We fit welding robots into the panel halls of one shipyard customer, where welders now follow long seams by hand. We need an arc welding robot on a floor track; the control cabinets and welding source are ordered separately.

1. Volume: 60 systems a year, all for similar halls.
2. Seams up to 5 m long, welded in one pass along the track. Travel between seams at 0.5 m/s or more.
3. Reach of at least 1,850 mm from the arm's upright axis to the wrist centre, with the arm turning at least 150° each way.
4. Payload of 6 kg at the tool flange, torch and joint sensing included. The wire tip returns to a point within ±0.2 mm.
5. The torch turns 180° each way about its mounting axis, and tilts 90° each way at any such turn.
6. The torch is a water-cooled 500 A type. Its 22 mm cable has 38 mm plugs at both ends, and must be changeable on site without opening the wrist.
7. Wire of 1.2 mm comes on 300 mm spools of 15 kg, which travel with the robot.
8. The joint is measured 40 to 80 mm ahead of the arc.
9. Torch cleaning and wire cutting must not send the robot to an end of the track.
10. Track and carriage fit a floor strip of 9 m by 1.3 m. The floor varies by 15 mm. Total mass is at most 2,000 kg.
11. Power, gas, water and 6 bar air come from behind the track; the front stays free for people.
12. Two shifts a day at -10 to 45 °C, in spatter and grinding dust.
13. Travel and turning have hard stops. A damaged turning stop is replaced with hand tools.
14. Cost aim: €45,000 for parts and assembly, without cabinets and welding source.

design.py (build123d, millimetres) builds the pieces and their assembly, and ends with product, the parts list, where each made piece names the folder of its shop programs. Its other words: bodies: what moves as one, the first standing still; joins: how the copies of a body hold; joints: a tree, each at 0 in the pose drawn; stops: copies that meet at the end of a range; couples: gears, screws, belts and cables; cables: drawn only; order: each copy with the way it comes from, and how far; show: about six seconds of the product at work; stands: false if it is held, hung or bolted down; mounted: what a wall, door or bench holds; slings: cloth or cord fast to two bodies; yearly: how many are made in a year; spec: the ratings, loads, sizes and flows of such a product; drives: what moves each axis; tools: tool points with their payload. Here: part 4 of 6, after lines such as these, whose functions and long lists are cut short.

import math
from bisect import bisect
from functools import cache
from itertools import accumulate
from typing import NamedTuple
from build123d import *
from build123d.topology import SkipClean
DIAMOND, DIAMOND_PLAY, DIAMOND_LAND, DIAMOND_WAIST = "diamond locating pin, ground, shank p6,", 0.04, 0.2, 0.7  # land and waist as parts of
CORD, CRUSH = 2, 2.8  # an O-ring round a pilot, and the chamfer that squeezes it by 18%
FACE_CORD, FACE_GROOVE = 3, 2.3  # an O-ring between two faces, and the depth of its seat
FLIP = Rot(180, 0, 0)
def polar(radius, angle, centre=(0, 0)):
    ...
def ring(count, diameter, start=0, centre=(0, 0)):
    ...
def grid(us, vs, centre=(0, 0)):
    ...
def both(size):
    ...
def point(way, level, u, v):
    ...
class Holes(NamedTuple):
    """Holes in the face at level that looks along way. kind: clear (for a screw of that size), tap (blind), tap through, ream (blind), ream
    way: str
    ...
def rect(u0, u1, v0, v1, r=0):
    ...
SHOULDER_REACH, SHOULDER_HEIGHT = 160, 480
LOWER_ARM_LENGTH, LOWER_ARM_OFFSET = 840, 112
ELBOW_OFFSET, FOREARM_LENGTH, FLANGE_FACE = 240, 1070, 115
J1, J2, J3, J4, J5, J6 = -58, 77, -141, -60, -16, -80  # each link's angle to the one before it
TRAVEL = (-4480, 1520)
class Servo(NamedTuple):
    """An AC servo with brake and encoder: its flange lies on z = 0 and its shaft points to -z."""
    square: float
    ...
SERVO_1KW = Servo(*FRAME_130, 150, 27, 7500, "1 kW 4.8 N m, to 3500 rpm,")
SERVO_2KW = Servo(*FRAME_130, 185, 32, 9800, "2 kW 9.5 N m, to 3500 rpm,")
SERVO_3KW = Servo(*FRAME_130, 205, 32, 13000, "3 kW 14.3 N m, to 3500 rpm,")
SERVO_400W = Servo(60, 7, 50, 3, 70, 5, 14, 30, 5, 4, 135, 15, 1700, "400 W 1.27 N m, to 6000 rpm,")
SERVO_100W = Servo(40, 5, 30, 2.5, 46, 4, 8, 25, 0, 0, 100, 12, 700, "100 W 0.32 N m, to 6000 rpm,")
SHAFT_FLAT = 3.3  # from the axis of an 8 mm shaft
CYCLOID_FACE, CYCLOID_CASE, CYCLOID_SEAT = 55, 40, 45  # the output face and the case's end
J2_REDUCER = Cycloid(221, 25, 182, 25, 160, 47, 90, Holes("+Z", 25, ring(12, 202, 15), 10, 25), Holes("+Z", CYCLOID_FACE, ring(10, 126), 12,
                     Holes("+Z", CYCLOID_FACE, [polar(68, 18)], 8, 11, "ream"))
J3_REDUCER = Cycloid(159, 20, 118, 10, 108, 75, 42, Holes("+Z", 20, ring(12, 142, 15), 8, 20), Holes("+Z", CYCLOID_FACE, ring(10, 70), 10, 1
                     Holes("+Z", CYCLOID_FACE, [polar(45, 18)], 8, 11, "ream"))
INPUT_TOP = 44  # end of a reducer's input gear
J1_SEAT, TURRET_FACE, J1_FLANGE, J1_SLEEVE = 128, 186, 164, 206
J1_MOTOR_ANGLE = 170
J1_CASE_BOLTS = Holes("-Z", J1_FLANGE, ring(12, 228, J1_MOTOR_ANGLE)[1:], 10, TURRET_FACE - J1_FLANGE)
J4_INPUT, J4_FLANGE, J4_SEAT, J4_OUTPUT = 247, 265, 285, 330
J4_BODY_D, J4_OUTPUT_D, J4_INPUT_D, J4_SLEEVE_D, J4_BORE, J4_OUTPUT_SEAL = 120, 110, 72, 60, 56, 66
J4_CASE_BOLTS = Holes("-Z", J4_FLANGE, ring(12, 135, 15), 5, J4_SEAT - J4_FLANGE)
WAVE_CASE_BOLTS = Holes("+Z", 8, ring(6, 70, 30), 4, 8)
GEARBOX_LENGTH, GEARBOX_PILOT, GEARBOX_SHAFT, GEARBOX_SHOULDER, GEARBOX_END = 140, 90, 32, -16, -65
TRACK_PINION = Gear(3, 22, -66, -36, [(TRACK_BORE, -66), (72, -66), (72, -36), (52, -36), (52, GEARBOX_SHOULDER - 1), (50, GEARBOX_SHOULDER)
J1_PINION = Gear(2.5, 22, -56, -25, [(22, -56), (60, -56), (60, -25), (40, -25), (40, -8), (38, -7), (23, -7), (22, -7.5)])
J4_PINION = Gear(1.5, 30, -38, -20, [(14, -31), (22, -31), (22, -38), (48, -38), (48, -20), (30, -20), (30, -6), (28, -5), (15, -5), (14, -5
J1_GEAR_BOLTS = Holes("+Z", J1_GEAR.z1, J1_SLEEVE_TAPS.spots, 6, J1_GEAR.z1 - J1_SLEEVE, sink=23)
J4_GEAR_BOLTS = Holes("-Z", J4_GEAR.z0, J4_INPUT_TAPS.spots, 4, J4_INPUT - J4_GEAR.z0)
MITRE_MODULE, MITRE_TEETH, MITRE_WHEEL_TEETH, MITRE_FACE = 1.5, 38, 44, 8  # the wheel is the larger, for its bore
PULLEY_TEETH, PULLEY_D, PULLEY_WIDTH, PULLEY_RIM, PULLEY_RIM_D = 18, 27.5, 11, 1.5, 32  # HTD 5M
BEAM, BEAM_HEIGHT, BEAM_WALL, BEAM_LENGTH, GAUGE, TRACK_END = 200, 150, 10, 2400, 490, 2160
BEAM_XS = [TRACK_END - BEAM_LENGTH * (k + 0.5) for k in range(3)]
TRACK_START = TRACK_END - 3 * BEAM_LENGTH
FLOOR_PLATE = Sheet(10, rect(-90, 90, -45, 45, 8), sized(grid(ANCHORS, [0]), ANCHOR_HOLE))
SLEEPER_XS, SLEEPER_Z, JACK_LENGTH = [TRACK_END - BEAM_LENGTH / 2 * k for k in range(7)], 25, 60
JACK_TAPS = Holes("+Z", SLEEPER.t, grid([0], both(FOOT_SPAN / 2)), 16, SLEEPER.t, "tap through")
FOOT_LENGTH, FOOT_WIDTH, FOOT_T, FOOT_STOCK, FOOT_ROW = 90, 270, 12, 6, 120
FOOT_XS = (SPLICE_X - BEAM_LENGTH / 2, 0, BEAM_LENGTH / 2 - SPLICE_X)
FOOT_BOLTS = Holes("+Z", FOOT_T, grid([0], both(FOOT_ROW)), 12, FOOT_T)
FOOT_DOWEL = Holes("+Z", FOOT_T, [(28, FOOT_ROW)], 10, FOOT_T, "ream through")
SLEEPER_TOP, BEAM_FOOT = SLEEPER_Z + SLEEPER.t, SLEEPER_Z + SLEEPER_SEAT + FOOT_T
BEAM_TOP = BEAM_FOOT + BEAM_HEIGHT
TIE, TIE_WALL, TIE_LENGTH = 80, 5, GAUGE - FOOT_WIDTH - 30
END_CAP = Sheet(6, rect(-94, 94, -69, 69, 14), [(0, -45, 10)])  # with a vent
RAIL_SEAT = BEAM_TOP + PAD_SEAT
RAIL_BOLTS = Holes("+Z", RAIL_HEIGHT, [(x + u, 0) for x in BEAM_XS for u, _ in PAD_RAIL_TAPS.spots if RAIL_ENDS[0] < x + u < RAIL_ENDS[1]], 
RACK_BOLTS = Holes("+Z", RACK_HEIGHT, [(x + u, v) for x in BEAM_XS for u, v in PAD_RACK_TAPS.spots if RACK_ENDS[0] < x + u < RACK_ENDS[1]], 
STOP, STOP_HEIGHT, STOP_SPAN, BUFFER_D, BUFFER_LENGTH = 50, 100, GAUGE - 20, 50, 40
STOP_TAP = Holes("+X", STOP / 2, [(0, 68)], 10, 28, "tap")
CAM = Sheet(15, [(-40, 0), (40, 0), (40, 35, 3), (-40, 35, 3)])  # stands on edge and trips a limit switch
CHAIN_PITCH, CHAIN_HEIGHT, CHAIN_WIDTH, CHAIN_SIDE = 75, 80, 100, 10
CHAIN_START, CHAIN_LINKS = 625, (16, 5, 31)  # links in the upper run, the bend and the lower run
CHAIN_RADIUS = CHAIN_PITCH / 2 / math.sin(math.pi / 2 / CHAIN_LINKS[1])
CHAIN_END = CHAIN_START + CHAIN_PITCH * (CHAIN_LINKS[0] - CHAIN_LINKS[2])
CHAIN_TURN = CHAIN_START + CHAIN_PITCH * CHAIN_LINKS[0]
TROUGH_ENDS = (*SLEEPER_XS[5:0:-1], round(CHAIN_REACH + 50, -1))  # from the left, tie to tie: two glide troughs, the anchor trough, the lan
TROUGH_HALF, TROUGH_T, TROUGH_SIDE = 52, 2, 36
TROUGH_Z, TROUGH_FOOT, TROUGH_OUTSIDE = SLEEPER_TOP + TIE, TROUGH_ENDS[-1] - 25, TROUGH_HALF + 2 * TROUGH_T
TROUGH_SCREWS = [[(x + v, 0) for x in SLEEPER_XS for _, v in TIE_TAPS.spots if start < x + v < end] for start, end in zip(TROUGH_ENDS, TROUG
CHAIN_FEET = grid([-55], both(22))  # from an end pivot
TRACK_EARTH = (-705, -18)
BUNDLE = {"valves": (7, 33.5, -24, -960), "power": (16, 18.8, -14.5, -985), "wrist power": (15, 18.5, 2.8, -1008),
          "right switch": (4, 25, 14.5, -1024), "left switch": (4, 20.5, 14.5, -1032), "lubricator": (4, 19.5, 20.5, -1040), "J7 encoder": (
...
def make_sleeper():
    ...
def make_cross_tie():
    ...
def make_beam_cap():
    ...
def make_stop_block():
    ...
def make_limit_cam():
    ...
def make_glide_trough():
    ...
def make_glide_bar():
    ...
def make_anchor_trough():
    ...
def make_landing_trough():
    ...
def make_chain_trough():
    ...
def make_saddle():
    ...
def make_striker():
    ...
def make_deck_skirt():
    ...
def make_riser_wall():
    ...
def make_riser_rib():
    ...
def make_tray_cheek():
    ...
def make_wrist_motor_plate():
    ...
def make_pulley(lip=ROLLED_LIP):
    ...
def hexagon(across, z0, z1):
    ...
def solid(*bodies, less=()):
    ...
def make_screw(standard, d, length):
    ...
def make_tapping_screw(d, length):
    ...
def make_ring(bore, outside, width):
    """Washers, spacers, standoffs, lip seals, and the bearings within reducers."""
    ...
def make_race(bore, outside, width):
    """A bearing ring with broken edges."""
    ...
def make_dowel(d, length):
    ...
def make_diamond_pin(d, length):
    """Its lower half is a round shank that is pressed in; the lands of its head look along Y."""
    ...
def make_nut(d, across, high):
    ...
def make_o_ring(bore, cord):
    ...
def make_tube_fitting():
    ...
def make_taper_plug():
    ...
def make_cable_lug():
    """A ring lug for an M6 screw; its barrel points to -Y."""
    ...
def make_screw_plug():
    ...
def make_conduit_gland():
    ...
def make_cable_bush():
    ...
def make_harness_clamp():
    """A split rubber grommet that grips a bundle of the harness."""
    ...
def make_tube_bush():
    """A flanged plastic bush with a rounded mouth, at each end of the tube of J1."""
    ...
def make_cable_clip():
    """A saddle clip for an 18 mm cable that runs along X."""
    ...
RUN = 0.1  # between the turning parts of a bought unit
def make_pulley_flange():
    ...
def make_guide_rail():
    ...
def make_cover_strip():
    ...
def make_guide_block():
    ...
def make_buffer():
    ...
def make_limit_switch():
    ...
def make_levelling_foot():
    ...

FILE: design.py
def make_trough_grommet():
    """Its flange lies on the trough's floor, and its bead snaps in under the window's edge."""
    wall, flange, bead = 2, 5, 0.8
    return solid(prism(entry_window(flange), "Z", 0, wall), prism(entry_window(), "Z", -TROUGH_T, 0), prism(entry_window(bead), "Z", -TROUGH_T - wall, -TROUGH_T),
                 less=[prism(entry_window(-wall), "Z", -TROUGH_T - wall, wall)])


def make_strain_relief(bolts, middle, sense):
    """Stacked clamps, with a way for each line. Ribs in the ways bite into the jackets once the two screws are tight; the stack is drawn as one"""
    ends = [bolts.spots[0][0] + side for side in both(RELIEF_T / 2)]
    return solid(block(*ends, *both(RELIEF_HALF), 0, bolts.level, 3), less=[bolts, *(rod(d, "X", *ends, (across, middle + sense * up)) for d, across, up, _ in BUNDLE.values())])


LUBRICATOR_OUTLET, LUBRICATOR_OUTLETS, LUBRICATOR_SOCKET = -DECK_T - 4, ring(5, 24, -90), (-50, 24)


def make_lubricator():
    """A pump under its cartridge; the distributor reaches down through the deck."""
    reach, level = LUBRICATOR_SOCKET
    return solid(block(-36, 36, -54, 54, 0, LUBRICATOR_BOLTS.level, 10),
                 turned([(0, LUBRICATOR_OUTLET), (36, LUBRICATOR_OUTLET), (36, 2), (70, 2), (70, 56), (64, 58), (64, 140), (52, 148), (0, 148)]), rod(14, "X", -30, reach, (0, level)), less=[LUBRICATOR_BOLTS])


FELT_AXLE_STUD, FELT_AXLE_INLET = 16, (26, -28)


def make_felt_pinion_axle():
    """A hollow axle with a swivel inlet, which points to +Y."""
    (reach, level), top, bottom = FELT_AXLE_INLET, FELT_PINION.z1 + RUN, FELT_PINION.z0 - RUN
    return solid(turned([(0, FELT_AXLE_STUD), (10, FELT_AXLE_STUD), (10, 0), (20, 0), (20, top), (12, top), (12, bottom), (20, bottom), (20, bottom - 2), (0, bottom - 2)]),
                 hexagon(22, -12, 0), rod(10, "Y", 8, reach, (0, level)))


def make_felt_pinion():
    with BuildPart() as pinion:
        extrude(toothed(FELT_PINION).moved(Pos(0, 0, FELT_PINION.z0)), FELT_PINION.z1 - FELT_PINION.z0, dir=(0, 0, 1))
        cut(rod(FELT_PINION.section[0][0], "Z", FELT_PINION.z0, FELT_PINION.z1))
    return pinion.part


PIPE_CLIP_BOLT = Holes("+Z", 10, [(0, 0)], 4, 10)


def make_pipe_clip():
    return solid(block(-14, 14, -6, 6, 0, PIPE_CLIP_BOLT.level, 2), less=[PIPE_CLIP_BOLT, *(rod(PIPE_D, "Y", -6, 6, way) for way in PIPE_CLIP_WAYS)])


J7_BATTERY_BOLTS, J7_BATTERY_PORTS = Holes("+Z", 3, grid([0], both(J7_BATTERY_SPAN / 2)), 4, 3), grid(both(15), [15])


def make_battery_box():
    return solid(block(-13, 13, -44, 44, 0, 3, 4), block(-13, 13, -30, 30, 0, 26, 4), *(rod(12, "X", -12, -22, port) for port in J7_BATTERY_PORTS), less=[J7_BATTERY_BOLTS])


def make_drag_chain():
    upper, bend, lower = CHAIN_LINKS
    pivots = [(CHAIN_START + k * CHAIN_PITCH, CHAIN_HIGH) for k in range(-1, upper)]
    pivots += [polar(CHAIN_RADIUS, 90 - 180 * k / bend, (CHAIN_TURN, CHAIN_LOW + CHAIN_RADIUS)) for k in range(bend)]
    pivots += [(CHAIN_TURN - k * CHAIN_PITCH, CHAIN_LOW) for k in range(lower + 2)]
    links = [Location(((a[0] + b[0]) / 2, (a[1] + b[1]) / 2, 0), math.degrees(math.atan2(b[1] - a[1], b[0] - a[0]))) for a, b in zip(pivots, pivots[1:])]
    half, high, inner = CHAIN_PITCH / 2, CHAIN_HEIGHT / 2, CHAIN_WIDTH / 2 - CHAIN_SIDE
    along = lambda corners, places: [(at * Pos(*corner)).position for at in places for corner in corners]
    edge = along([(2 - half, 24), (5 - half, high), (half - 5, high), (half - 2, 24)], links) + along([(half - 8, -22), (half - 14, -high), (14 - half, -high), (8 - half, -22)], links[::-1])
    window = [(-26, -6), (-10, -6), (0, -11), (10, -6), (26, -6), (26, 6), (10, 6), (0, 11), (-10, 6), (-26, 6)]
    side = Solid.extrude(Face(Wire.make_polygon(edge), [Wire.make_polygon(along(window, [at])) for at in links[1:-1]]), (0, 0, CHAIN_SIDE))
    bars = [block(-9, 9, y0, y1, -inner, inner) for y0, y1 in ((4 - high, 10 - high), (high - 10, high - 4))]
    divider = solid(*(block(-5, 5, 10 - high, high - 10, -across - 0.75, 0.75 - across) for across in SEPARATORS),
                    *(block(-5, 5, -up - 0.5, 0.5 - up, -b, -a) for a, b, ups in zip(SEPARATORS, SEPARATORS[1:], SHELVES) for up in ups))
    ends = ((CHAIN_START, CHAIN_HIGH - high), (CHAIN_END, CHAIN_LOW - high))
    feet = [block(x - 64, x - 46, z, z + 5, -inner, inner).cut(*Holes("+Y", z + 5, [(x + u, v) for u, v in CHAIN_FEET], 6, 5).tools()) for x, z in ends]
    with SkipClean():
        return side.moved(Pos(0, 0, inner)).fuse(side.moved(Pos(0, 0, -inner - CHAIN_SIDE)), *(bar.moved(at) for at in links[1:-1] for bar in bars),
                                                 *(divider.moved(at) for at in links[1:-1:2]), *feet, glue=True)


# ---------------------------------------------------------------- bought pieces: welding equipment

SPRAYER_BOLTS = Holes("-X", -POST / 2 - 6, SPRAYER_TAPS.spots, 5, 6)


def make_sprayer():
    wall, stem = -POST / 2, -100
    return solid(prism(rect(-20, 20, SPRAYER_Z - 36, SPRAYER_Z + 36, 8), "X", wall - 6, wall), rod(42, "X", wall - 6, wall - 22, (0, SPRAYER_Z)),
                 prism(rect(-24, 24, SPRAYER_Z - 21, SPRAYER_Z + 21, 10), "X", wall - 20, stem - 14), rod(30, "X", stem - 12, stem - 30, (0, SPRAYER_Z)),
                 turned([(0, 530), (20, 530), (20, 610), (28, 614), (28, 632), (52, 636), (52, 716), (44, 728), (0, 728)]).moved(Pos(stem, 0)), less=[SPRAYER_BOLTS])


def make_torch_cleaner():
    frame = solid(block(-14, 76, -75, 75, 0, 52, 4), block(-14, -4, -75, 75, 40, 338), block(-22, -12, -70, 70, 8, 92), block(-14, 160, 65, 75, 50, 296),
                  block(-14, 72, -75, 75, 272, 338, 4), block(50, 148, -75, -60, 52, 268), block(50, 160, -60, 66, 46, 58), block(148, 160, -66, 66, 50, 284), block(70, 160, -66, 66, 272, 284),
                  less=[prism(rect(84, 102, 76, 244, 8), "Y", -76, -59), rod(34, "Z", 260, 290, (108, 0)), CLEANER_TAPS,
                        block(126, 148, -28, 28, 45, 59)])  # spatter slides down the front wall and drops into the tray here
    reamer = [turned([(0, 58), (30, 58), (30, 76), (62, 80), (62, 208), (40, 220), (40, 244), (14, 248), (14, 284), (0, 286)]).moved(Pos(108, 0)),
              block(-2, 44, -66, -20, 52, 184, 6), rod(14, "Z", 180, 272, (21, -43)), block(10, 100, -46, -14, 196, 208)]
    clamp = solid(block(72, 160, -48, 48, 284, 326, 5), rod(44, "Y", -72, -46, (108, 305)), block(128, 160, -40, 40, 324, 340, 4), less=[rod(30, "Z", 280, 345, (108, 0))])
    cutter = solid(block(160, 176, -52, 52, 60, 286), prism([(176, 92), (246, 92, 6), (258, 130, 10), (258, 250, 10), (246, 272, 6), (176, 272)], "Y", -44, 44), block(172, 250, -30, 30, 66, 94, 6),
                   rod(14, "Y", -58, -40, (228, 118)), rod(14, "Y", -58, -40, (200, 244)), less=[block(198, 262, -6, 6, 246, 276), block(212, 238, -8, 8, 72, 250), block(176, 246, -26, 26, 70, 90)])  # wire ends fall into the box below
    heads = [rod(11, "Y", -70, -80, spot) for spot in grid((62, 136), (66, 254)) + grid((8, 50), [318])] + [rod(9, "Y", -48, -57, spot) for spot in grid([168], (96, 148, 200, 252))]
    heads += [rod(9, "X", -18, -25, spot) for spot in grid(both(50), (22, 78))]
    seams = [block(49, 149, -76, -74, 51, 53), block(175, 177, -53, -43, 59, 287), block(-15, 73, -76, -74, 294, 296)]
    return solid(frame, *reamer, clamp, cutter, *heads, less=seams)


PLUG_SCREWS = Holes("+Z", 4, PLUG_BOLTS, 4, 4)
PLUG_INSERT, PLUG_ENTRY = 10, 78  # the back of a socket's insert, and the height of a hood's side entry
POWER_CONTACTS = [Holes("+Z", 28, spots, d, 12, "drill") for d, spots in ((6, grid(both(7), (-45, -31))), (4, grid((-9, 0, 9), (-16, -4))), (2.5, grid(range(-9, 10, 6), range(8, 51, 6))))]
SIGNAL_CONTACTS = [Holes("+Z", 28, grid(range(-10, 11, 4), range(-44, 45, 8)), 2.5, 12, "drill")]


def make_socket(contacts):
    levers = [prism([(s * (PLUG_HALF + y), z) for y, z in ((1.1, 2), (2.3, 2), (2.3, 56), (1.5, 56), (0.4, 50), (1.1, 50))], "X", -9, 9) for s in (1, -1)]
    return solid(block(-21.5, 21.5, -70, 70, 0, 4, 4), block(-21.5, 21.5, *both(PLUG_HALF), 0, 28, 4), *levers, less=[block(-17, 17, -54, 54, 0, PLUG_INSERT, 3), *contacts, PLUG_SCREWS])


PLUG_ENTRIES = {"power": (0, PLUG_ENTRY - 8.5), "wrist power": (0, PLUG_ENTRY + 9), "signal": (1, PLUG_ENTRY)}  # the plug that each cable enters, and where


def make_plug_hood(number):
    """Its gland has a way for each of its cables."""
    ways = [rod(BUNDLE[name][0] + 0.5, "Y", 0, -PLUG_HALF - 20, (0, z)) for name, (hood, z) in PLUG_ENTRIES.items() if hood == number]
    return solid(prism([(-PLUG_HALF, 28), (PLUG_HALF, 28), (PLUG_HALF, 66, 8), (36, 104, 10), (-PLUG_HALF, 104, 8)], "X", -21.5, 21.5),
                 rod(40 if ways[1:] else 34, "Y", 2 - PLUG_HALF, -PLUG_HALF - 20, (0, PLUG_ENTRY)), block(-9, 9, *both(PLUG_HALF + 1), 44, 50), less=ways)


GUARD_BOLTS = Holes("+Z", 5, grid([0], both(34)), 5, 5)


def make_hose_guard():
    """Corrugated conduit with a flanged fitting; it rises from the origin and leans toward GUARD_HEADING."""
    foot = 22
    bend = Axis((*polar(GUARD_RADIUS, GUARD_HEADING), foot), (*polar(1, GUARD_HEADING + 90), 0))
    annulus = lambda d: Face(Wire.make_circle(d / 2, Plane.XY.offset(foot)), [Wire.make_circle(18, Plane.XY.offset(foot))])
    rib = Solid.revolve(annulus(50), 1.2, bend)
    return solid(block(-20, 20, -42, 42, 0, 5, 12), rod(52, "Z", 0, foot), rod(GUARD_SPIGOT, "Z", 0.5 - LID_T, 0), Solid.revolve(annulus(41), GUARD_SWEEP, bend),
                 *(rib.rotate(bend, 1 + 2.4 * k) for k in range(19)), less=[rod(36, "Z", -LID_T, foot), GUARD_BOLTS])

# The hose clamps are in halves, whose ribbed bores bite into the hose as their screws draw them together; each is drawn as one
GUARD_CLAMP_TAPS = Holes("+Z", 0, GUARD_BOLTS.spots, 5, 12, "tap")
TWIN_CLAMP_TAP = Holes("+Z", -TWIN_CLAMP[2] / 2, [(0, 0)], 6, TWIN_CLAMP[2] / 2, "tap through")
FEEDER_CLAMP_BOLTS = Holes("+Z", 2 * FEEDER_CLAMP_HALF, grid(both(FEEDER_CLAMP_SPAN / 2), [0]), 6, 2 * FEEDER_CLAMP_HALF, sink=12)


def make_guard_clamp():
    """It hangs under the lid's ear; two cross screws shut it."""
    return solid(block(-22, 22, -40, 40, -32, 0, 4), *(rod(10, "X", -20, -28, (y, -22)) for y in both(24)), less=[rod(HOSE_D, "Z", -32, 0), GUARD_CLAMP_TAPS])


def make_twin_clamp():
    length, width, height = TWIN_CLAMP
    ways = [rod(d, "X", -length, length, (y, -height / 2)) for d, y in zip((HOSE_D, CONDUIT_D), both(TWIN_CLAMP_PITCH / 2))]
    return solid(block(*both(length / 2), *both(width / 2), -height, 0, 3), less=[*ways, Holes("+Z", 0, [(0, 0)], 6, height / 2), TWIN_CLAMP_TAP])


def make_feeder_clamp():
    return solid(block(-35, 35, -15, 15, 0, 2 * FEEDER_CLAMP_HALF, 4), less=[rod(HOSE_D, "Y", -15, 15, (0, FEEDER_CLAMP_HALF)), FEEDER_CLAMP_BOLTS])


def make_edge_trim():
    """A rubber channel along Y, bonded over an edge that looks toward -X."""
    lips = LOWER_ARM_WALL / 2
    return solid(prism([(-5, -lips - 3, 5), (6, -lips - 2), (6, lips + 2), (-5, lips + 3, 5)], "Y", *both(TRIM_LENGTH / 2)), less=[block(0, 7, *both(TRIM_LENGTH), *both(lips - 0.3))])


JUNCTION_BOLTS = Holes("-X", PAD_REAR - 4, JUNCTION_TAPS.spots, 5, 4)
JUNCTION_TERMINALS = (-30, 16, 240, 266)


def make_junction_box():
    y0, y1, z0, z1 = -72, 42, 210, 286
    shell = prism(rect(y0, y1, z0, z1, 8), "X", PAD_REAR, PAD_REAR - 58)
    box = solid(shell, rod(30, "Y", y0 + 2, y0 - 20, (PAD_REAR - 30, 256)), less=[
        prism(rect(y0 + 4, y1 - 4, z0 + 4, z1 - 4, 4), "X", PAD_REAR - 4, PAD_REAR - 54), rod(20, "Y", y0 + 6, y0 - 20, (PAD_REAR - 30, 256)), JUNCTION_BOLTS,
        Holes("-X", PAD_REAR - 58, JUNCTION_TAPS.spots, 11, 4, "drill"), rod(12, "Z", z1 - 6, z1, (PAD_REAR - 30, 10))])
    return solid(box, prism(rect(*JUNCTION_TERMINALS, 2), "X", PAD_REAR - 2, PAD_REAR - 40))


SPOOL_START = 8  # from the spool arm
AXLE_TAP = Holes("-Z", 0, [(0, 0)], 16, 30, "tap")


def make_spool_axle():
    return turned_piece([(0, 0), (70, 0), (70, 3), (30, 3), (30, 112), (38, 112), (38, 118), (0, 118)], AXLE_TAP)


def make_spool_hub():
    end = SPOOL_START + SPOOL_WIDTH
    return turned_piece([(30 + RUN, 3), (110, 3), (110, SPOOL_START), (SPOOL_BORE - 0.5, SPOOL_START), (SPOOL_BORE - 0.5, end - 2), (48, end - 2), (48, end + 12), (40, end + 12), (40, 112), (30 + RUN, 112)])


def make_wire_spool():
    a, b = SPOOL_START, SPOOL_START + SPOOL_WIDTH
    return turned_piece([(SPOOL_BORE, a), (SPOOL_D, a), (SPOOL_D, a + 4), (272, a + 5), (272, b - 5), (SPOOL_D, b - 4), (SPOOL_D, b), (SPOOL_BORE, b)])


def make_conduit_fitting():
    return turned_piece([(11, -16), (16, -16), (16, 0), (24, 0), (24, 8), (18, 10), (18, 30), (11, 30)])


def torch_socket(way, level, spot):
    d, pitch, length = TORCH_PLUG_THREAD
    return Holes(way, level, [spot], d, length + 4, "tap through", fine=pitch)


FEEDER_SOCKET, TORCH_SOCKET = torch_socket("+X", FEEDER_OUTLET, J4_AXIS), torch_socket("-Z", TORCH_BODY, (0, 0))


def make_torch_plug():
    """An end of the torch cable: current, wire, gas and water in one body, with a union thread."""
    d, _, length = TORCH_PLUG_THREAD
    return turned_piece([(0, -length), (d - 2, -length), (d, 1 - length), (d, 0), (TORCH_PLUG_D, 0), (TORCH_PLUG_D, 22), (TORCH_CABLE_D + 4, TORCH_PLUG_LENGTH), (0, TORCH_PLUG_LENGTH)])


def make_wire_feeder():
    rear, front, bottom, top = FEEDER_BOX
    left = ELBOW_GLAND_FACES[1]
    return solid(block(rear, front, bottom, top, left, 22, 10), rod(72, "Z", left, left - 112, FEEDER_MOTOR), rod(38, "X", front - 2, FEEDER_OUTLET, J4_AXIS), rod(22, "X", rear + 2, rear - 20, J4_AXIS),
                 *(rod(37, "Z", 20, 36, (x, ELBOW_OFFSET + y)) for x in (-66, -14) for y in both(19.5)), block(-96, 16, 282, 300, 20, 38, 6),
                 rod(HOSE_D + 2, "Y", top - 6, top + FEEDER_STUB, FEEDER_HOSE), rod(20, "Y", top - 2, top + FEEDER_STUB, (16, 4)),
                 less=[FEEDER_TAPS, FEEDER_SOCKET, rod(12, "X", rear - 20, rear, J4_AXIS)])


COUPLER_BOLTS, COUPLER_HALF, COUPLER_PORTS = Holes("+Z", 3, grid(both(COUPLER_SPAN / 2), [0]), 4, 3), 20, grid(both(8), (9, 22))


def make_lead_coupler():
    return solid(block(-30, 30, -8, 8, 0, 3, 4), block(-17, 17, -12, 12, 0, 30, 2), *(rod(11, "Y", *both(COUPLER_HALF), port) for port in COUPLER_PORTS), less=[COUPLER_BOLTS])


def make_collision_sensor():
    z = MOUNT_FACE
    return turned_piece([(TORCH_BORE, z - 3), (TORCH_PILOT, z - 3), (TORCH_PILOT, z), (88, z), (88, z + 6), (69, z + 6), (69, z + 14), (70, z + 16), (70, 192), (64, 194), (64, 202), (70, 204), (70, TORCH_BODY), (TORCH_BORE, TORCH_BODY)], TORCH_BOLTS)


def make_torch_body():
    return solid(turned([(0, TORCH_BODY), (67, TORCH_BODY), (67, TORCH_NUT - 8), (60, TORCH_NUT), (0, TORCH_NUT)]), rod(18, "Y", -20, -37, (8, 250)).rotate(Axis.Z, 30),
                 less=[TORCH_SOCKET, rod(8, "Y", -33, -38, (8, 250)).rotate(Axis.Z, 30)])


def make_neck_nut():
    return solid(turned([(NECK_D, TORCH_NUT), (52, TORCH_NUT), (52, TORCH_NECK - 6), (44, TORCH_NECK), (NECK_D, TORCH_NECK)]), less=[rod(8, "Z", TORCH_NUT + 8, TORCH_NECK, spot) for spot in ring(8, 57)])


NECK_END = Pos(-NECK_RADIUS, 0, NECK_BEND) * Rot(0, -NECK_ANGLE, 0) * Pos(NECK_RADIUS, 0, 0)


def make_torch_neck():
    section = Face(Wire.make_circle(NECK_D / 2, Plane.XY.offset(NECK_BEND)), [Wire.make_circle(3, Plane.XY.offset(NECK_BEND))])
    tip = turned([(6, 0), (NECK_D, 0), (NECK_D, 6), (20, 6), (20, 24), (12, 30), (8, 40), (8, NOZZLE - 4), (1.4, NOZZLE), (1.4, 30), (6, 28)])
    return solid(Solid.extrude(section, (0, 0, TORCH_NUT - NECK_BEND)), Solid.revolve(section, NECK_ANGLE, Axis((-NECK_RADIUS, 0, NECK_BEND), (0, -1, 0))), tip.moved(NECK_END))


def make_gas_nozzle():
    return turned_piece([(20, 6), (27, 6), (27, NOZZLE - 22), (19, NOZZLE), (15, NOZZLE), (22, NOZZLE - 24), (22, 24), (20, 24)])


def make_camera():
    return solid(block(*both(CAMERA / 2), -50, -21, *both(CAMERA / 2)), rod(16, "Y", -22, 0), less=[CAMERA_TAPS])


LASER_LENGTH = 26


def make_line_laser():
    return turned_piece([(0, -LASER_LENGTH), (8, -LASER_LENGTH), (8, -8), (10, -8), (10, 0), (0, 0)])


def make_sensor_window():
    return solid(prism(WINDOW_GASKET.corners, "Z", -WINDOW_T, 0))


def make_sensor_plug():
    return turned_piece([(10, -8), (16, -8), (16, 0), (21, 0), (21, 5), (14, 6), (14, 12), (20, 13), (20, 34), (14, 44), (10, 44)])


# ---------------------------------------------------------------- where the pieces sit

ORIGIN, ON_END = Location(), Rot(90, 0, 0)
BEAM_Z, RAIL_YS, BLOCK_XS = BEAM_FOOT + BEAM_HEIGHT / 2, both(GAUGE / 2), (CARRIAGE_X + BLOCK_SPAN / 2, CARRIAGE_X - BLOCK_SPAN / 2)
STOP_XS = (HOOD_BEND - 2 * HOOD_T + TRAVEL[0] - BUFFER_LENGTH - STOP / 2, DECK_X[1] + TRAVEL[1] + BUFFER_LENGTH + STOP / 2)
rails_at = [Pos(0, y, RAIL_SEAT) for y in RAIL_YS]
sleepers_at = [Pos(x, 0, SLEEPER_Z) for x in SLEEPER_XS]
plain_beams_at, rack_beams_at = ([Pos(x, y, BEAM_Z) for x in BEAM_XS] for y in RAIL_YS)
feet_at = [at * Pos(x, 0, -BEAM_HEIGHT / 2 - FOOT_T) for at in rack_beams_at + plain_beams_at for x in FOOT_XS]
stops_at = [Pos(x, y, RAIL_SEAT) * Rot(0, 0, turn) for x, turn in zip(STOP_XS, (0, 180)) for y in both(STOP_SPAN / 2)]
trough_at = Pos(0, 0, TROUGH_Z + TROUGH_T)
glide_bars_at = [Pos(x, 0, GLIDE_Z) * Rot(0, 0, turn) * Pos(0, TROUGH_OUTSIDE - TROUGH_T - GLIDE_WIDTH / 2) for x in GLIDE_XS for turn in (0, 180)]
bracket_at = Pos(0, 0, BRACKET_Z + BRACKET_T)
blocks_at = [Pos(x, y, RAIL_SEAT) * Rot(0, 0, turn) for x, turn in zip(BLOCK_XS, (180, 0)) for y in RAIL_YS]  # their grease ports face each other
saddles_at = [Pos(CARRIAGE_X, y, SADDLE_Z) for y in RAIL_YS]
deck_at, drive_at = Pos(0, 0, DECK_Z), Pos(*DRIVE_AT, DECK_Z)
track_pinion_at = drive_at * Rot(0, 0, -90)
j7_battery_at = Pos(*J7_BATTERY_AT, DECK_TOP)
lubricator_at, felt_axle_at, pipe_clip_at = Pos(*LUBRICATOR_AT, DECK_TOP), Pos(*FELT_PINION_AT, DECK_Z), Pos(*PIPE_CLIP_TAP.spots[0], DECK_Z) * FLIP
block_ports_at = [BLOCK_PORT.heads(at)[0] for at in blocks_at]
bushes_at = [Pos(x, 0, OUTRIGGER_Z) * Rot(0, turn, 0) for x, turn in ((BRACKET_X[0], 90), (CARRIAGE_X - (RIB_SPAN + RIB_T) / 2, -90))]
post_at = Pos(POST_X, 0, 0)
shelf_at = post_at * Pos(0, 0, POST_TOP) * Rot(0, CLEANER_TILT, 0)
cleaner_at = shelf_at * Pos(0, 0, SHELF.t)
tray_at = post_at * Pos(POST / 2, 0, TRAY_Z) * Rot(0, TRAY_TILT, 0)
tray_end_at = tray_at * Pos(TRAY_ENDS[1] - TRAY_T * TRAY_RAKE / TRAY_SIDE, 0, TRAY_T) * Rot(0, -math.degrees(math.atan2(TRAY_SIDE, TRAY_RAKE)), 0)

base_at = Pos(0, 0, RISER_TOP)
lid_at = base_at * Pos(0, 0, BOX_TOP + BASE_LID.t)
battery_at = lid_at * Pos(*BOARD_AT, -STANDOFF) * FLIP
connectors_at = base_at * Location(Plane((BOX_END, 0, 0), x_dir=(0, -1, 0), z_dir=(-1, 0, 0)))
plugs_at = [connectors_at * Pos(*spot, CONNECTOR_PLATE.t) for spot in PLUG_SPOTS]
guard_at = lid_at * Pos(*GUARD_AT)
harness_bracket_at = connectors_at * Pos(0, 0, -HARNESS_GRIP) * Rot(0, 0, 90)
stop_pin_at = base_at * Pos(*STOP_SPOT)
tube_bushes_at = [base_at * Pos(0, 0, TUBE_TOP), base_at * Pos(0, 0, J1_TUBE_BOLTS.level) * FLIP]

turret_at = base_at * Rot(0, 0, J1)
j1_gear_at = turret_at * Rot(0, 0, J1_MOTOR_ANGLE)
harness_cover_at = turret_at * Pos(HAND_HOLE[0], HAND_HOLE_FACE, HAND_HOLE[1]) * Rot(-90, 0, 0)
spool_arm_at = turret_at * Location(Plane((0, SPOOL_PAD_FACE, 0), x_dir=(-1, 0, 0), z_dir=(0, 1, 0)))
spool_at = spool_arm_at * Pos(-SPOOL_AT[0], SPOOL_AT[1], SPOOL_ARM.t)
fitting_at = flange_holes(SPOOL_ARM, 0, spool_arm_at)[0] * Pos(0, 0, -SPOOL_ARM.t) * FLIP

shoulder_at = turret_at * Pos(SHOULDER_REACH, 0, SHOULDER_HEIGHT) * ON_END
lower_at = shoulder_at * Rot(0, 0, J2) * Pos(0, 0, LOWER_ARM_OFFSET)
elbow_at = shoulder_at * Rot(0, 0, J2) * Pos(*ELBOW) * Rot(0, 0, J3)
j2_at, j3_at = (at * Pos(0, 0, CYCLOID_SEAT) for at in (shoulder_at, elbow_at))
j2_output_at, j3_output_at = j2_at * Rot(0, 0, J2), j3_at * Rot(0, 0, -J3)
feeder_plate_at = elbow_at * Pos(0, 0, ELBOW_GLAND_FACES[1] - FEEDER_PLATE.t)
coupler_at = feeder_plate_at * Pos(*COUPLER_AT) * Rot(0, 180, 0)
feeder_clamp_at = feeder_plate_at * Pos(*FEEDER_CLAMP_AT, FEEDER_PLATE.t)
twin_clamps_at = [lower_at * Pos(*spot, TWIN_CLAMP_PAD) * Rot(0, 0, turn) for spot, turn in zip(TWIN_CLAMP_SPOTS, (0, 180))]  # hose and conduit cross between them
trims_at = [lower_at * Pos(recess[2][0], TWIN_CLAMP_SPOTS[0][1], LOWER_ARM[0][4] - LOWER_ARM_WALL / 2) * Rot(0, 0, turn) * Pos(-0.8, 0, 0) for recess, turn in ((SHOULDER_RECESS, 0), (ELBOW_RECESS, 180))]

roll_at = elbow_at * Pos(0, ELBOW_OFFSET, 0) * Rot(0, 90, 0)
j4_gear_at, hub_at = roll_at * Rot(0, 0, J4_MOTOR_ANGLE), roll_at * Rot(0, 0, J4)
forearm_at = elbow_at * Pos(FOREARM_LENGTH, ELBOW_OFFSET, 0) * Rot(J4, 0, 0)
CHEEK_SIDES = {"J5": Location(), "J6": FLIP}
motor_cover_at = forearm_at * Pos(MOTOR_HATCH[0], MOTOR_HATCH_FACE, MOTOR_HATCH[1]) * Rot(-90, 0, 0)
wave_at = {axis: forearm_at * side * Pos(0, 0, CHEEK_FLOOR) for axis, side in CHEEK_SIDES.items()}
motor_plate_at = {axis: forearm_at * Pos(*WRIST_MOTOR_AT[axis]) * side * Pos(0, 0, CHEEK_FLOOR) for axis, side in CHEEK_SIDES.items()}
pulleys_at = [at for axis in CHEEK_SIDES for at in (motor_plate_at[axis] * Pos(0, 0, PULLEY_Z - CHEEK_FLOOR), wave_at[axis] * Pos(0, 0, PULLEY_Z + PULLEY_WIDTH - CHEEK_FLOOR) * FLIP)]

wrist_at = forearm_at * Rot(0, 0, J5)
mitre_at = wrist_at * FLIP * Rot(0, 0, (180 - J6 * MITRE_WHEEL_TEETH) / MITRE_TEETH)
nose_at = wrist_at * Rot(0, 90, 0)
tool_at = nose_at * Rot(0, 0, J6)
torch_plugs_at = FEEDER_SOCKET.heads(elbow_at) + TORCH_SOCKET.heads(tool_at)
CROSSWISE = Location(Plane((0, 0, 0), x_dir=(0, 1, 0), z_dir=(1, 0, 0)))
sensor_at = tool_at * Pos(*SENSOR_AT) * Rot(0, -SENSOR_TILT, 0) * CROSSWISE
clamp_at = sensor_at * Pos(-BAR / 2 - CLAMP_T, 0, 0) * CROSSWISE
front_at = sensor_at * Pos(0, SENSOR_FRONT, 0) * Rot(-90, 0, 0)
laser_at = sensor_at * LASER_PORT.mouths(LASER_PORT.level + 1)[0]
camera_at = sensor_at * CAMERA_PLACE
BOARD_SPACER = 3
driver_at = sensor_at * Pos(*DRIVER_AT, SENSOR_FLOOR + BOARD_SPACER)

clips_at = [*(lower_at * Pos(*spot, CLIP_FACE) for spot in CLIP_SPOTS), elbow_at * Pos(ELBOW_CLIP[0], ELBOW_CLIP_FACE, 0) * Rot(-90, 0, 0), forearm_at * Pos(*FOREARM_CLIP, FOREARM_CLIP_FACE)]
glands_at = ELBOW_CUTS["left_gland"].heads(elbow_at) + ELBOW_CUTS["right_gland"].heads(elbow_at)
angle_gland_at = turret_at * Pos(TURRET_GLAND[0], -TURRET_GLAND_FACE, TURRET_GLAND[1]) * ON_END * Rot(0, 0, -15)
screw_plugs_at = TURRET_PLUGS.heads(turret_at) + HUB_PLUGS.heads(lower_at) + ELBOW_PLUG.heads(elbow_at) + J2_PLUG.heads(turret_at) + EYE_TAP.heads(elbow_at)
taper_plugs_at = J3_PLUG.heads(elbow_at) + J4_PLUGS.heads(roll_at) + [turret_at * mouth for mouth in CLAMPING_HOLES.mouths(21)] + NOSE_HOLES.heads(elbow_at)
inlet_at, nipple_at = GREASE_INLET.heads(base_at)[0], BASE_NIPPLE.heads(base_at)[0]
clamps_at = [*(harness_bracket_at * Pos(z, 0, 0) * FLIP for z in HARNESS_LEVELS.values()), harness_cover_at * Pos(0, 0, HARNESS_COVER.t)]

TOOTHED_WASHER, LUG_T = (6.4, 11, 0.7), 2  # DIN 6798 A; it bites through the paint at an earth screw, and is drawn as a flat ring
# Earth lugs: on the track; outside and inside the connector plate; two on the base; on the turret; on the lower arm
lugs_at = [trough_at * Pos(*TRACK_EARTH) * Rot(0, 0, 90), connectors_at * Pos(*BASE_EARTH, CONNECTOR_PLATE.t), connectors_at * Pos(*BASE_EARTH, -TOOTHED_WASHER[2]) * FLIP,
           *(base_at * Pos(*spot, BASE_EARTH_TAPS.level) for spot in BASE_EARTH_TAPS.spots),
           turret_at * Pos(*TURRET_EARTH_TAP.spots[0], TURRET_DECK) * Rot(0, 0, 110), lower_at * Pos(*ARM_EARTH_TAP.spots[0], HUB_FLOOR) * Rot(0, 0, -70)]
earth_washers_at = [Pos(*TRACK_EARTH, TROUGH_Z) * FLIP, connectors_at * Pos(*BASE_EARTH) * FLIP, *(at * Pos(0, 0, LUG_T) for at in lugs_at[3:])]


def pilot_ring(body, at, seat):
    return round(seat.d), CORD, body, at * seat.place(0.4 * CORD)


def face_ring(body, at, bore, face):
    return bore, FACE_CORD, body, at * Pos(0, 0, face - FACE_GROOVE + FACE_CORD / 2)


# name: bore, cord, the body that carries it, its place
O_RINGS = {
    "J1 tube O-ring": pilot_ring("carriage", base_at, BASE_CUTS["tube_bore"]), "J1 carrier O-ring": face_ring("carriage", base_at, CARRIER_SEAL, J1_SEAT),
    "J1 case O-ring": pilot_ring("turret", turret_at, TURRET_CUTS["case_seat"]), "J1 motor O-ring": pilot_ring("turret", turret_at, TURRET_CUTS["motor_pilot"]),
    "J2 case O-ring": pilot_ring("turret", turret_at, TURRET_CUTS["reducer_seat"]), "J2 motor O-ring": pilot_ring("turret", turret_at, TURRET_CUTS["j2_motor_pilot"]),
    "J2 output O-ring": face_ring("lower arm", j2_output_at, J2_REDUCER.seal, CYCLOID_FACE), "J3 output O-ring": face_ring("lower arm", j3_output_at, J3_REDUCER.seal, CYCLOID_FACE),
    "J3 case O-ring": pilot_ring("elbow", elbow_at, ELBOW_CUTS["reducer_seat"]), "J3 motor O-ring": pilot_ring("elbow", elbow_at, ELBOW_CUTS["motor_pilot"]),
    "J4 case O-ring": pilot_ring("elbow", elbow_at, ELBOW_CUTS["unit_seat"]), "J4 output O-ring": face_ring("forearm", hub_at, J4_OUTPUT_SEAL, J4_OUTPUT),
    "J4 tube O-ring": pilot_ring("forearm", hub_at, HUB_TUBE_SEAT)}


def o_ring(name):
    bore, cord, _, at = O_RINGS[name]
    return at * make_o_ring(bore, cord)


class Motor(NamedTuple):
    servo: Servo
    body: str
    at: Location
    turn: float = 0  # of its rotor
    screw: int = 25  # length of its four screws

    @property
    def rotor_at(self):
        return self.at * Rot(0, 0, self.turn)

MOTORS = {
    "J7": Motor(SERVO_1KW, "carriage", drive_at * Pos(0, 0, GEARBOX_LENGTH)),
    "J1": Motor(SERVO_2KW, "turret", turret_at * Pos(*J1_MOTOR_AT, TURRET_DECK), J1_MOTOR_ANGLE + 180 + 180 / J1_PINION.teeth),
    "J2": Motor(SERVO_3KW, "turret", j2_at * Pos(0, 0, -J2_REDUCER.gap) * FLIP * Rot(0, 0, -90), 90),
    "J3": Motor(SERVO_1KW, "elbow", j3_at * Pos(0, 0, -J3_REDUCER.gap) * FLIP * Rot(0, 0, 180), 180),
    "J4": Motor(SERVO_400W, "elbow", roll_at * Pos(*J4_MOTOR_SPOT, BARREL_REAR - REAR_PLATE_T) * Rot(0, 0, J4_MOTOR_ANGLE + 180) * FLIP, 180 / J4_PINION.teeth, 16),
    "J5": Motor(SERVO_100W, "forearm", motor_plate_at["J5"] * FLIP * Rot(0, 0, 90), -90, 10),
    "J6": Motor(SERVO_100W, "forearm", motor_plate_at["J6"] * FLIP * Rot(0, 0, -90), 90, 10)}
END_WASHERS = {32: (11, 42, 4), 22: (6.6, 32, 2.5), 14: (4.5, 20, 2)}  # by the shaft that they close
end_washers_at = [track_pinion_at * Pos(0, 0, TRACK_PINION.z0) * FLIP, MOTORS["J1"].rotor_at * Pos(0, 0, -56) * FLIP, MOTORS["J4"].rotor_at * Pos(0, 0, -31) * FLIP]


def over(places, height):
    return [at * Pos(0, 0, height) for at in places]


def at_spots(at, spots, height=0):
    return [at * Pos(*spot[:2], height) for spot in spots]


def in_each(holes, places):
    return [head for at in places for head in holes.heads(at)]


def clip_screws(places):
    return [head for at in places for head in at_spots(at, grid([0], both(CLIP_SPAN / 2)), 2)]


WASHERS = {10: (10.5, 20, 2), 16: (17, 30, 3)}  # ISO 7089
NUTS = {6: (10, 5.2), 10: (16, 8.4), 16: (24, 14.8)}  # ISO 4032


def dowel(holes, at, length, body):
    """A round dowel that stands half in the first of those holes."""
    return f"ISO2338 {holes.size}x{length}", body, over(holes.heads(at)[:1], -length / 2)


def diamond_pin(holes, at, length, body, index=0, centre=(0, 0)):
    """A diamond pin that is pressed half into one of those holes, with its lands across the line to the centre."""
    mouth, middle = holes.heads(at)[index], at * Pos(point(holes.way, holes.level, *centre))
    return f"{DIAMOND} {holes.size}x{length}", body, over([Location(Plane(mouth.position, middle.position - mouth.position, mouth.z_axis.direction))], -length / 2)


# The screws of the reducers are of class 12.9. They, and all screws on turning parts, go in with thread locker; so does the line laser once its line is set.
# The J4 motor and its plate are bedded on flange sealant
# name: standard part, the body that carries it, its places
FASTENERS = {
    "Beam screw": ("ISO4762 M12x30", "track", in_each(FOOT_BOLTS, feet_at)),
    "Foot dowel": (f"ISO2338 {FOOT_DOWEL.size}x{2 * FOOT_T}", "track", over(in_each(FOOT_DOWEL, feet_at), -2 * FOOT_T)),
    "Jack screw": (f"ISO4017 M16x{JACK_LENGTH}", "track", over(in_each(JACK_TAPS, sleepers_at), FLOOR_PLATE.t + JACK_LENGTH - SLEEPER_TOP)),
    "Jack nut": ("ISO4032 M16", "track", in_each(JACK_TAPS, sleepers_at)),
    "Trough screw": ("ISO7380 M5x8", "track", at_spots(trough_at, sum(TROUGH_SCREWS, []))),
    "Glide screw": ("TAPPING 4.8x16", "track", over(in_each(GLIDE_PILOTS, glide_bars_at), TROUGH_T)),
    "Foot nut": ("ISO4032 M10", "track", [Pos(TROUGH_FOOT, 0, z) for z in (TROUGH_Z - NUTS[10][1], TROUGH_Z + TROUGH_T)]),
    "Relief screw": ("ISO4762 M6x80", "track", RELIEF_BOLTS.heads(trough_at)),
    "Relief nut": ("ISO4032 M6", "track", at_spots(Pos(0, 0, TROUGH_Z) * FLIP, RELIEF_BOLTS.spots)),
    "Rail screw": ("ISO4762 M8x30", "track", in_each(RAIL_BOLTS, rails_at)),
    "Rack screw": ("ISO4762 M8x30", "track", RACK_BOLTS.heads(rails_at[1])),
    "Anchor screw": ("ISO4762 M6x16", "track", at_spots(Pos(CHAIN_END, 0), CHAIN_FEET, TROUGH_Z + TROUGH_T + 5)),
    "Anchor nut": ("ISO4032 M6", "track", at_spots(Pos(CHAIN_END, 0, TROUGH_Z) * FLIP, CHAIN_FEET)),
    "Track earth screw": ("ISO4762 M6x12", "track", over(lugs_at[:1], LUG_T)),
    "Track earth nut": ("ISO4032 M6", "track", over(earth_washers_at[:1], TOOTHED_WASHER[2])),
    "Chain screw": ("ISO4762 M6x16", "carriage", at_spots(Pos(CHAIN_START, 0), CHAIN_FEET, BRACKET_Z + BRACKET_T + 5)),
    "Chain nut": ("ISO4032 M6", "carriage", at_spots(Pos(CHAIN_START, 0, BRACKET_Z) * FLIP, CHAIN_FEET)),
    "Bracket relief screw": ("ISO4762 M6x100", "carriage", BRACKET_RELIEF_BOLTS.heads(bracket_at)),
    "Bracket relief nut": ("ISO4032 M6", "carriage", at_spots(Pos(0, 0, BRACKET_Z) * FLIP, BRACKET_RELIEF_BOLTS.spots)),
    "Lubricator screw": ("ISO4762 M6x16", "carriage", LUBRICATOR_BOLTS.heads(lubricator_at)),
    "Pipe clip screw": ("ISO4762 M4x16", "carriage", PIPE_CLIP_BOLT.heads(pipe_clip_at)),
    "Saddle screw": ("ISO4762 M8x20", "carriage", in_each(SADDLE_BOLTS, saddles_at)),
    "Deck washer": ("ISO7089 M16", "carriage", DECK_BOLTS.heads(deck_at)),
    "Deck bolt": ("ISO4017 M16x40", "carriage", over(DECK_BOLTS.heads(deck_at), WASHERS[16][2])),
    "Hood screw": ("ISO7380 M6x12", "carriage", over(HOOD_SCREWS.heads(deck_at), HOOD_T)),
    "Skirt screw": ("ISO7380 M6x12", "carriage", over(DECK_CUTS[-2].heads(deck_at) + DECK_CUTS[-1].heads(deck_at), HOOD_T)),
    "Gearbox screw": ("ISO4762 M8x30", "carriage", DRIVE_PLATE_CUTS[-1].backs(drive_at)),
    "Pinion guard screw": ("ISO7380 M5x10", "carriage", over(SHROUD_TAPS.heads(drive_at), PINION_GUARD.t)),
    "Drive washer": ("ISO7089 M10", "carriage", DRIVE_BOLTS.heads(deck_at)),
    "Drive screw": ("ISO4762 M10x35", "carriage", over(DRIVE_BOLTS.heads(deck_at), WASHERS[10][2])),
    "Track pinion screw": ("ISO4762 M10x25", "track pinion", over(end_washers_at[:1], END_WASHERS[32][2])),
    "Battery box screw": ("ISO4762 M4x8", "carriage", J7_BATTERY_BOLTS.heads(j7_battery_at)),
    "Cleaner screw": ("ISO4762 M8x20", "carriage", at_spots(shelf_at * FLIP, CLEANER_TAPS.spots)),
    "Sprayer screw": ("ISO4762 M5x12", "carriage", SPRAYER_BOLTS.heads(post_at)),
    "Tray screw": ("ISO7380 M5x8", "carriage", [at * Pos(0, 0, -TRAY_T) * FLIP for side in (0, 1) for at in flange_holes(TRAY, side, tray_at)]),
    "Base dowel": ("ISO2338 12x28", "carriage", at_spots(base_at, BASE_DOWELS, -14)),
    "Base washer": ("ISO7089 M16", "carriage", BASE_BOLTS.heads(base_at)),
    "Base bolt": ("ISO4017 M16x50", "carriage", over(BASE_BOLTS.heads(base_at), WASHERS[16][2])),
    "Carrier screw": ("ISO4762 M12x40", "carriage", CARRIER_BOLTS.heads(base_at)),
    "Carrier dowel": diamond_pin(BASE_CUTS["carrier_dowel"], base_at, 20, "carriage"),
    "Stop pin screw": ("ISO4026 M8x16", "carriage", over(STOP_SCREW_TAP.heads(base_at), STOP_SHANK / 2 + 16 - STOP_SCREW_TAP.level)),
    "J1 tube screw": ("ISO4762 M5x12", "carriage", J1_TUBE_BOLTS.heads(base_at)),
    "Standoff": (f"STANDOFF M3x{STANDOFF}", "carriage", at_spots(lid_at * Pos(*BOARD_AT) * FLIP, BOARD_HOLES)),
    "Battery board screw": ("ISO7380 M3x6", "carriage", at_spots(battery_at, BOARD_HOLES, BOARD_T)),
    "Lid screw": ("ISO7380 M5x12", "carriage", at_spots(lid_at, LID_SCREWS.spots)),
    "Connector plate screw": ("ISO7380 M5x12", "carriage", over(PLATE_SCREWS.heads(base_at), CONNECTOR_PLATE.t)),
    "Base earth screw": ("ISO4762 M6x20", "carriage", over(lugs_at[1:2], LUG_T)),
    "Base earth nut": ("ISO4032 M6", "carriage", over(lugs_at[2:3], LUG_T)),
    "Boss earth screw": ("ISO4762 M6x10", "carriage", over(earth_washers_at[2:4], TOOTHED_WASHER[2])),
    "Turret earth screw": ("ISO4762 M6x10", "turret", over(earth_washers_at[4:5], TOOTHED_WASHER[2])),
    "Arm earth screw": ("ISO4762 M6x10", "lower arm", over(earth_washers_at[5:], TOOTHED_WASHER[2])),
    "Socket screw": ("ISO4762 M4x8", "carriage", in_each(PLUG_SCREWS, plugs_at)),
    "Hose guard screw": ("ISO4762 M5x20", "carriage", GUARD_BOLTS.heads(guard_at)),
    "J1 case screw": ("ISO4762 M10x40", "turret", J1_CASE_BOLTS.heads(turret_at)),
    "J1 gear screw": ("ISO4762 M6x40", "J1 gear", J1_GEAR_BOLTS.heads(j1_gear_at)),
    "J1 pinion screw": ("ISO4762 M6x20", "J1 rotor", over(end_washers_at[1:2], END_WASHERS[22][2])),
    "Motor guard screw": ("ISO7380 M5x10", "turret", over(GUARD_FOOT_TAPS.heads(turret_at), MOTOR_GUARD.t)),
    "Harness cover screw": ("ISO7380 M5x10", "turret", over(HARNESS_COVER_TAPS.heads(turret_at), HARNESS_COVER.t)),
    "Turret blanking screw": ("ISO7380 M5x6", "turret", SKIRT_TAPS.heads(turret_at)),
    "Junction box screw": ("ISO4762 M5x12", "turret", JUNCTION_BOLTS.heads(turret_at)),
    "Spool arm screw": ("ISO4762 M8x20", "turret", over(SPOOL_ARM_TAPS.heads(turret_at), SPOOL_ARM.t)),
    "Spool axle bolt": ("ISO4017 M16x30", "turret", [spool_at * Pos(0, 0, -SPOOL_ARM.t) * FLIP]),
    "Fitting nut": ("ISO4035 M16x1.5", "turret", [fitting_at * Pos(0, 0, -SPOOL_ARM.t) * FLIP]),
    "J2 case screw": ("ISO4762 M10x40", "turret", J2_REDUCER.case_bolts.heads(j2_at)),
    "J2 draw screw": ("ISO4762 M6x50", "J2 rotor", over([j2_at], INPUT_TOP)),
    "J2 output screw": ("ISO4762 M12x40", "lower arm", J2_BOLTS.heads(lower_at)),
    "J3 output screw": ("ISO4762 M10x40", "lower arm", J3_BOLTS.heads(lower_at)),
    "J2 dowel": diamond_pin(ARM_DOWELS, lower_at, 20, "lower arm"),
    "J3 dowel": diamond_pin(ARM_DOWELS, lower_at, 20, "lower arm", 1, ELBOW),
    "Twin clamp screw": ("ISO7380 M6x55", "lower arm", TWIN_CLAMP_BOLTS.heads(lower_at)),
    "Arm clip screw": ("ISO7380 M4x8", "lower arm", clip_screws(clips_at[:3])),
    "J3 case screw": ("ISO4762 M8x35", "elbow", J3_REDUCER.case_bolts.heads(j3_at)),
    "J3 draw screw": ("ISO4762 M6x80", "J3 rotor", over([j3_at], INPUT_TOP)),
    "Elbow clip screw": ("ISO7380 M4x8", "elbow", clip_screws(clips_at[3:4])),
    "Elbow blanking screw": ("ISO7380 M5x6", "elbow", [head for tap in ELBOW_SPARE_TAPS for head in tap.heads(elbow_at)]),
    "Coupler screw": ("ISO4762 M4x8", "elbow", COUPLER_BOLTS.heads(coupler_at)),
    "Feeder plate screw": ("ISO4762 M8x30", "elbow", over(FEEDER_PLATE_TAPS.heads(elbow_at), FEEDER_PLATE.t)),
    "Feeder screw": ("ISO4762 M6x25", "elbow", over(FEEDER_TAPS.heads(elbow_at), FEEDER_PLATE.t)),
    "Feeder clamp screw": ("ISO4762 M6x60", "elbow", FEEDER_CLAMP_BOLTS.heads(feeder_clamp_at)),
    "J4 case screw": ("ISO4762 M5x30", "elbow", J4_CASE_BOLTS.heads(roll_at)),
    "J4 plate screw": ("ISO4762 M6x20", "elbow", REAR_PLATE_BOLTS.heads(roll_at)),
    "J4 plate dowel": dowel(ELBOW_CUTS["plate_dowels"], elbow_at, 16, "elbow"),
    "J4 plate diamond pin": diamond_pin(ELBOW_CUTS["plate_dowels"], elbow_at, 16, "elbow", 1, J4_AXIS),
    "J4 gear screw": ("ISO4762 M4x30", "J4 gear", J4_GEAR_BOLTS.heads(j4_gear_at)),
    "J4 pinion screw": ("ISO4762 M4x12", "J4 rotor", over(end_washers_at[2:], END_WASHERS[14][2])),
    "J4 hub screw": ("ISO4762 M6x35", "forearm", J4_TUBE_BOLTS.heads(hub_at)),
    "J4 output dowel": diamond_pin(HUB_OUTPUT_DOWEL, hub_at, 16, "forearm"),
    "Forearm dowel": diamond_pin(HUB_DOWEL, hub_at, 16, "forearm"),
    "J4 tube screw": ("ISO4762 M4x10", "forearm", GUIDE_TUBE_BOLTS.heads(hub_at)),
    "Forearm screw": ("ISO4762 M8x30", "forearm", FOREARM_CUTS["bolts"].backs(forearm_at)),
    "Forearm clip screw": ("ISO7380 M4x8", "forearm", clip_screws(clips_at[4:])),
    "Motor cover screw": ("ISO7380 M4x8", "forearm", over(MOTOR_COVER_TAPS.heads(forearm_at), MOTOR_COVER.t)),
    "J5 case screw": ("ISO4762 M4x16", "forearm", WAVE_CASE_BOLTS.heads(wave_at["J5"])),
    "J6 case screw": ("ISO4762 M4x16", "forearm", WAVE_CASE_BOLTS.heads(wave_at["J6"])),
    "Motor plate screw": ("ISO4762 M5x12", "forearm", [head for at in motor_plate_at.values() for head in at_spots(at, MOTOR_PLATE_SPOTS, MOTOR_PLATE.t)]),
    "Cover screw": ("ISO4762 M4x16", "forearm", [forearm_at * Pos(*spot) * side * Pos(0, 0, COVER_TOP - COVER_BOLTS.sink) for side in CHEEK_SIDES.values() for spot in COVER_SPOTS]),
    "Pulley screw": ("ISO4026 M4x8", None, [at * Pos(SHAFT_FLAT + 8, 0, PULLEY_WIDTH / 2) * Rot(0, 90, 0) for at in pulleys_at]),
    "Wrist screw": ("ISO4762 M5x20", "wrist", WRIST_BOLTS.heads(wrist_at)),
    "Wrist dowel": diamond_pin(WRIST_CUTS["dowel"], wrist_at, 10, "wrist"),
    "Retainer screw": ("ISO4762 M3x20", "wrist", RETAINER_BOLTS.heads(nose_at)),
    "Mitre pinion screw": ("ISO4762 M5x16", "mitre pinion", MITRE_BOLTS.heads(mitre_at)),
    "Flange screw": ("ISO4762 M4x50", "flange", FLANGE_BOLTS.heads(tool_at)),
    "Flange dowel": diamond_pin(FLANGE_DOWEL, tool_at, 10, "flange"),
    "Mount screw": ("ISO4762 M5x16", "flange", MOUNT_BOLTS.heads(tool_at)),
    "Torch screw": ("ISO4762 M4x12", "flange", TORCH_BOLTS.heads(tool_at)),
    "Bar screw": ("ISO4762 M5x25", "flange", BAR_BOLTS.heads(tool_at)),

    "Clamp screw": ("ISO4762 M5x16", "flange", [at * FLIP for at in at_spots(clamp_at, CLAMP_HOLES)]),
    "Sensor screw": ("ISO4762 M5x10", "flange", flange_holes(SENSOR_CLAMP, 0, clamp_at)),
    "Camera screw": ("ISO4762 M3x30", "flange", CAMERA_BOLTS.heads(sensor_at)),
    "Laser board screw": ("ISO7380 M3x10", "flange", at_spots(driver_at, DRIVER_HOLES, BOARD_T)),
    "Sensor lid screw": ("ISO7380 M3x8", "flange", over(SENSOR_CUTS["lid_taps"].heads(sensor_at), SENSOR_LID.t)),
    "Shield screw": ("ISO7380 M3x6", "flange", over(SHIELD_TAPS.heads(sensor_at), SHIELD.t)),
    **{f"{axis} motor screw": (f"ISO4762 M{m.servo.screw}x{m.screw}", m.body, m.servo.bolts.heads(m.at)) for axis, m in MOTORS.items()}}


def standard_part(name):
    standard, size = name.rsplit(" ", 1)
    d, *more = (float(n) if "." in n else int(n) for n in size.strip("M").split("x"))
    special = {"ISO2338": lambda: make_dowel(d, *more), DIAMOND: lambda: make_diamond_pin(d, *more), "ISO7089": lambda: make_ring(*WASHERS[d]), "STANDOFF": lambda: make_ring(d, 4.2, *more),
               "ISO4032": lambda: make_nut(d, *NUTS[d]), "ISO4035": lambda: make_nut(d, 24, 8), "TAPPING": lambda: make_tapping_screw(d, *more)}
    return special[standard]() if standard in special else make_screw(standard, d, *more)


def fitted(name):
    part = standard_part(FASTENERS[name][0])
    return [at * part for at in FASTENERS[name][2]]


def ball_track(bore, outside, width, gap=0):
    """The balls or rollers of a bearing, which tie its rings together along the axis"""
    return Pos(0, 0, width / 2) * Solid.make_torus((bore + outside) / 4, width / 5 + gap)


def inner_ring(bore, outside, width):
    return solid(make_race(bore, (bore + outside - RUN) / 2, width), ball_track(bore, outside, width))


def outer_ring(bore, outside, width):
    return solid(make_race((bore + outside + RUN) / 2, outside, width), less=[ball_track(bore, outside, width, RUN / 2)])


J1_GEAR_BEARING, J1_SEAL, FLANGE_SEAL, WRIST_CAP = (70, 90, 10), (60, 75, 8), (FLANGE_LAND, 75, 8), (0, KEY_WAY, NOTCH[1] - PINION_FLOOR)

if __name__ == "__main__":
    sleeper, rack_beam, plain_beam, cross_tie, beam_cap = make_sleeper(), make_rack_beam(), make_plain_beam(), make_cross_tie(), make_beam_cap()
    stop_block, buffer, limit_cam, rail, guide_block, saddle = make_stop_block(), make_buffer(), make_limit_cam(), make_guide_rail(), make_guide_block(), make_saddle()
    skirt, striker, riser_wall, riser_rib, tray_cheek = make_deck_skirt(), make_striker(), make_riser_wall(), make_riser_rib(), make_tray_cheek()
    screw_plug, taper_plug, gland, clip, lug = make_screw_plug(), make_taper_plug(), make_conduit_gland(), make_cable_clip(), make_cable_lug()
    motor_plate, pulley, pulley_flange, bush, toothed_washer = make_wrist_motor_plate(), make_pulley(), make_pulley_flange(), make_cable_bush(), make_ring(*TOOTHED_WASHER)
    floor_plate, rack_pad, plain_pad, limit_switch = make_floor_plate(), make_rack_pad(), make_plain_pad(), make_limit_switch()
    harness_clamp, tube_bush, tube_fitting, beam_foot, cover_strip = make_harness_clamp(), make_tube_bush(), make_tube_fitting(), make_beam_foot(), make_cover_strip()
    twin_clamp, edge_trim, lead_band, torch_plug = make_twin_clamp(), make_edge_trim(), make_ring(*LEAD_BAND), make_torch_plug()
    glide_trough, glide_bar = make_glide_trough(), make_glide_bar()
    assembly = Compound(children=[
        *[at * sleeper for at in sleepers_at],  # Sleeper
        *[Pos(x, y, 0) * floor_plate for x in SLEEPER_XS for _, y in JACK_TAPS.spots],  # Floor plate
        *[at * rack_beam for at in rack_beams_at],  # Rack beam
        *[at * plain_beam for at in plain_beams_at],  # Plain beam
        *[at * beam_foot for at in feet_at],  # Beam foot
        *[at * rack_pad for at in over(rack_beams_at, BEAM_HEIGHT / 2)],  # Rack pad
        *[at * plain_pad for at in over(plain_beams_at, BEAM_HEIGHT / 2)],  # Plain pad
        *[Pos(x, 0, SLEEPER_TOP + TIE / 2) * Rot(0, 0, 90) * cross_tie for x in SLEEPER_XS],  # Cross tie
        *[Pos(x, y, BEAM_Z) * CROSSWISE * beam_cap for x in (TRACK_END, TRACK_START - END_CAP.t) for y in RAIL_YS],  # Beam cap
        *[at * stop_block for at in stops_at],  # Stop block
        *[at * buffer for at in in_each(STOP_TAP, stops_at)],  # Buffer
        *[Pos(x + end, y + CAM.t / 2, BEAM_TOP) * ON_END * limit_cam for (x, y), end in zip(SWITCH_SPOTS, TRAVEL)],  # Limit cam
        Pos(0, 0, TROUGH_Z) * make_anchor_trough(),  # Anchor trough-1
        Pos(0, 0, TROUGH_Z) * make_chain_trough(),  # Chain trough-1
        Pos(0, 0, TROUGH_Z) * make_landing_trough(),  # Landing trough-1
        *[Pos(x - TROUGH_ENDS[0], 0, TROUGH_Z) * glide_trough for x in TROUGH_ENDS[:2]],  # Glide trough
        *[at * glide_bar for at in glide_bars_at],  # Glide bar
        trough_at * make_trough_grommet(),  # Trough grommet-1
        Pos(TROUGH_FOOT, 0, 0) * make_levelling_foot(),  # Levelling foot-1
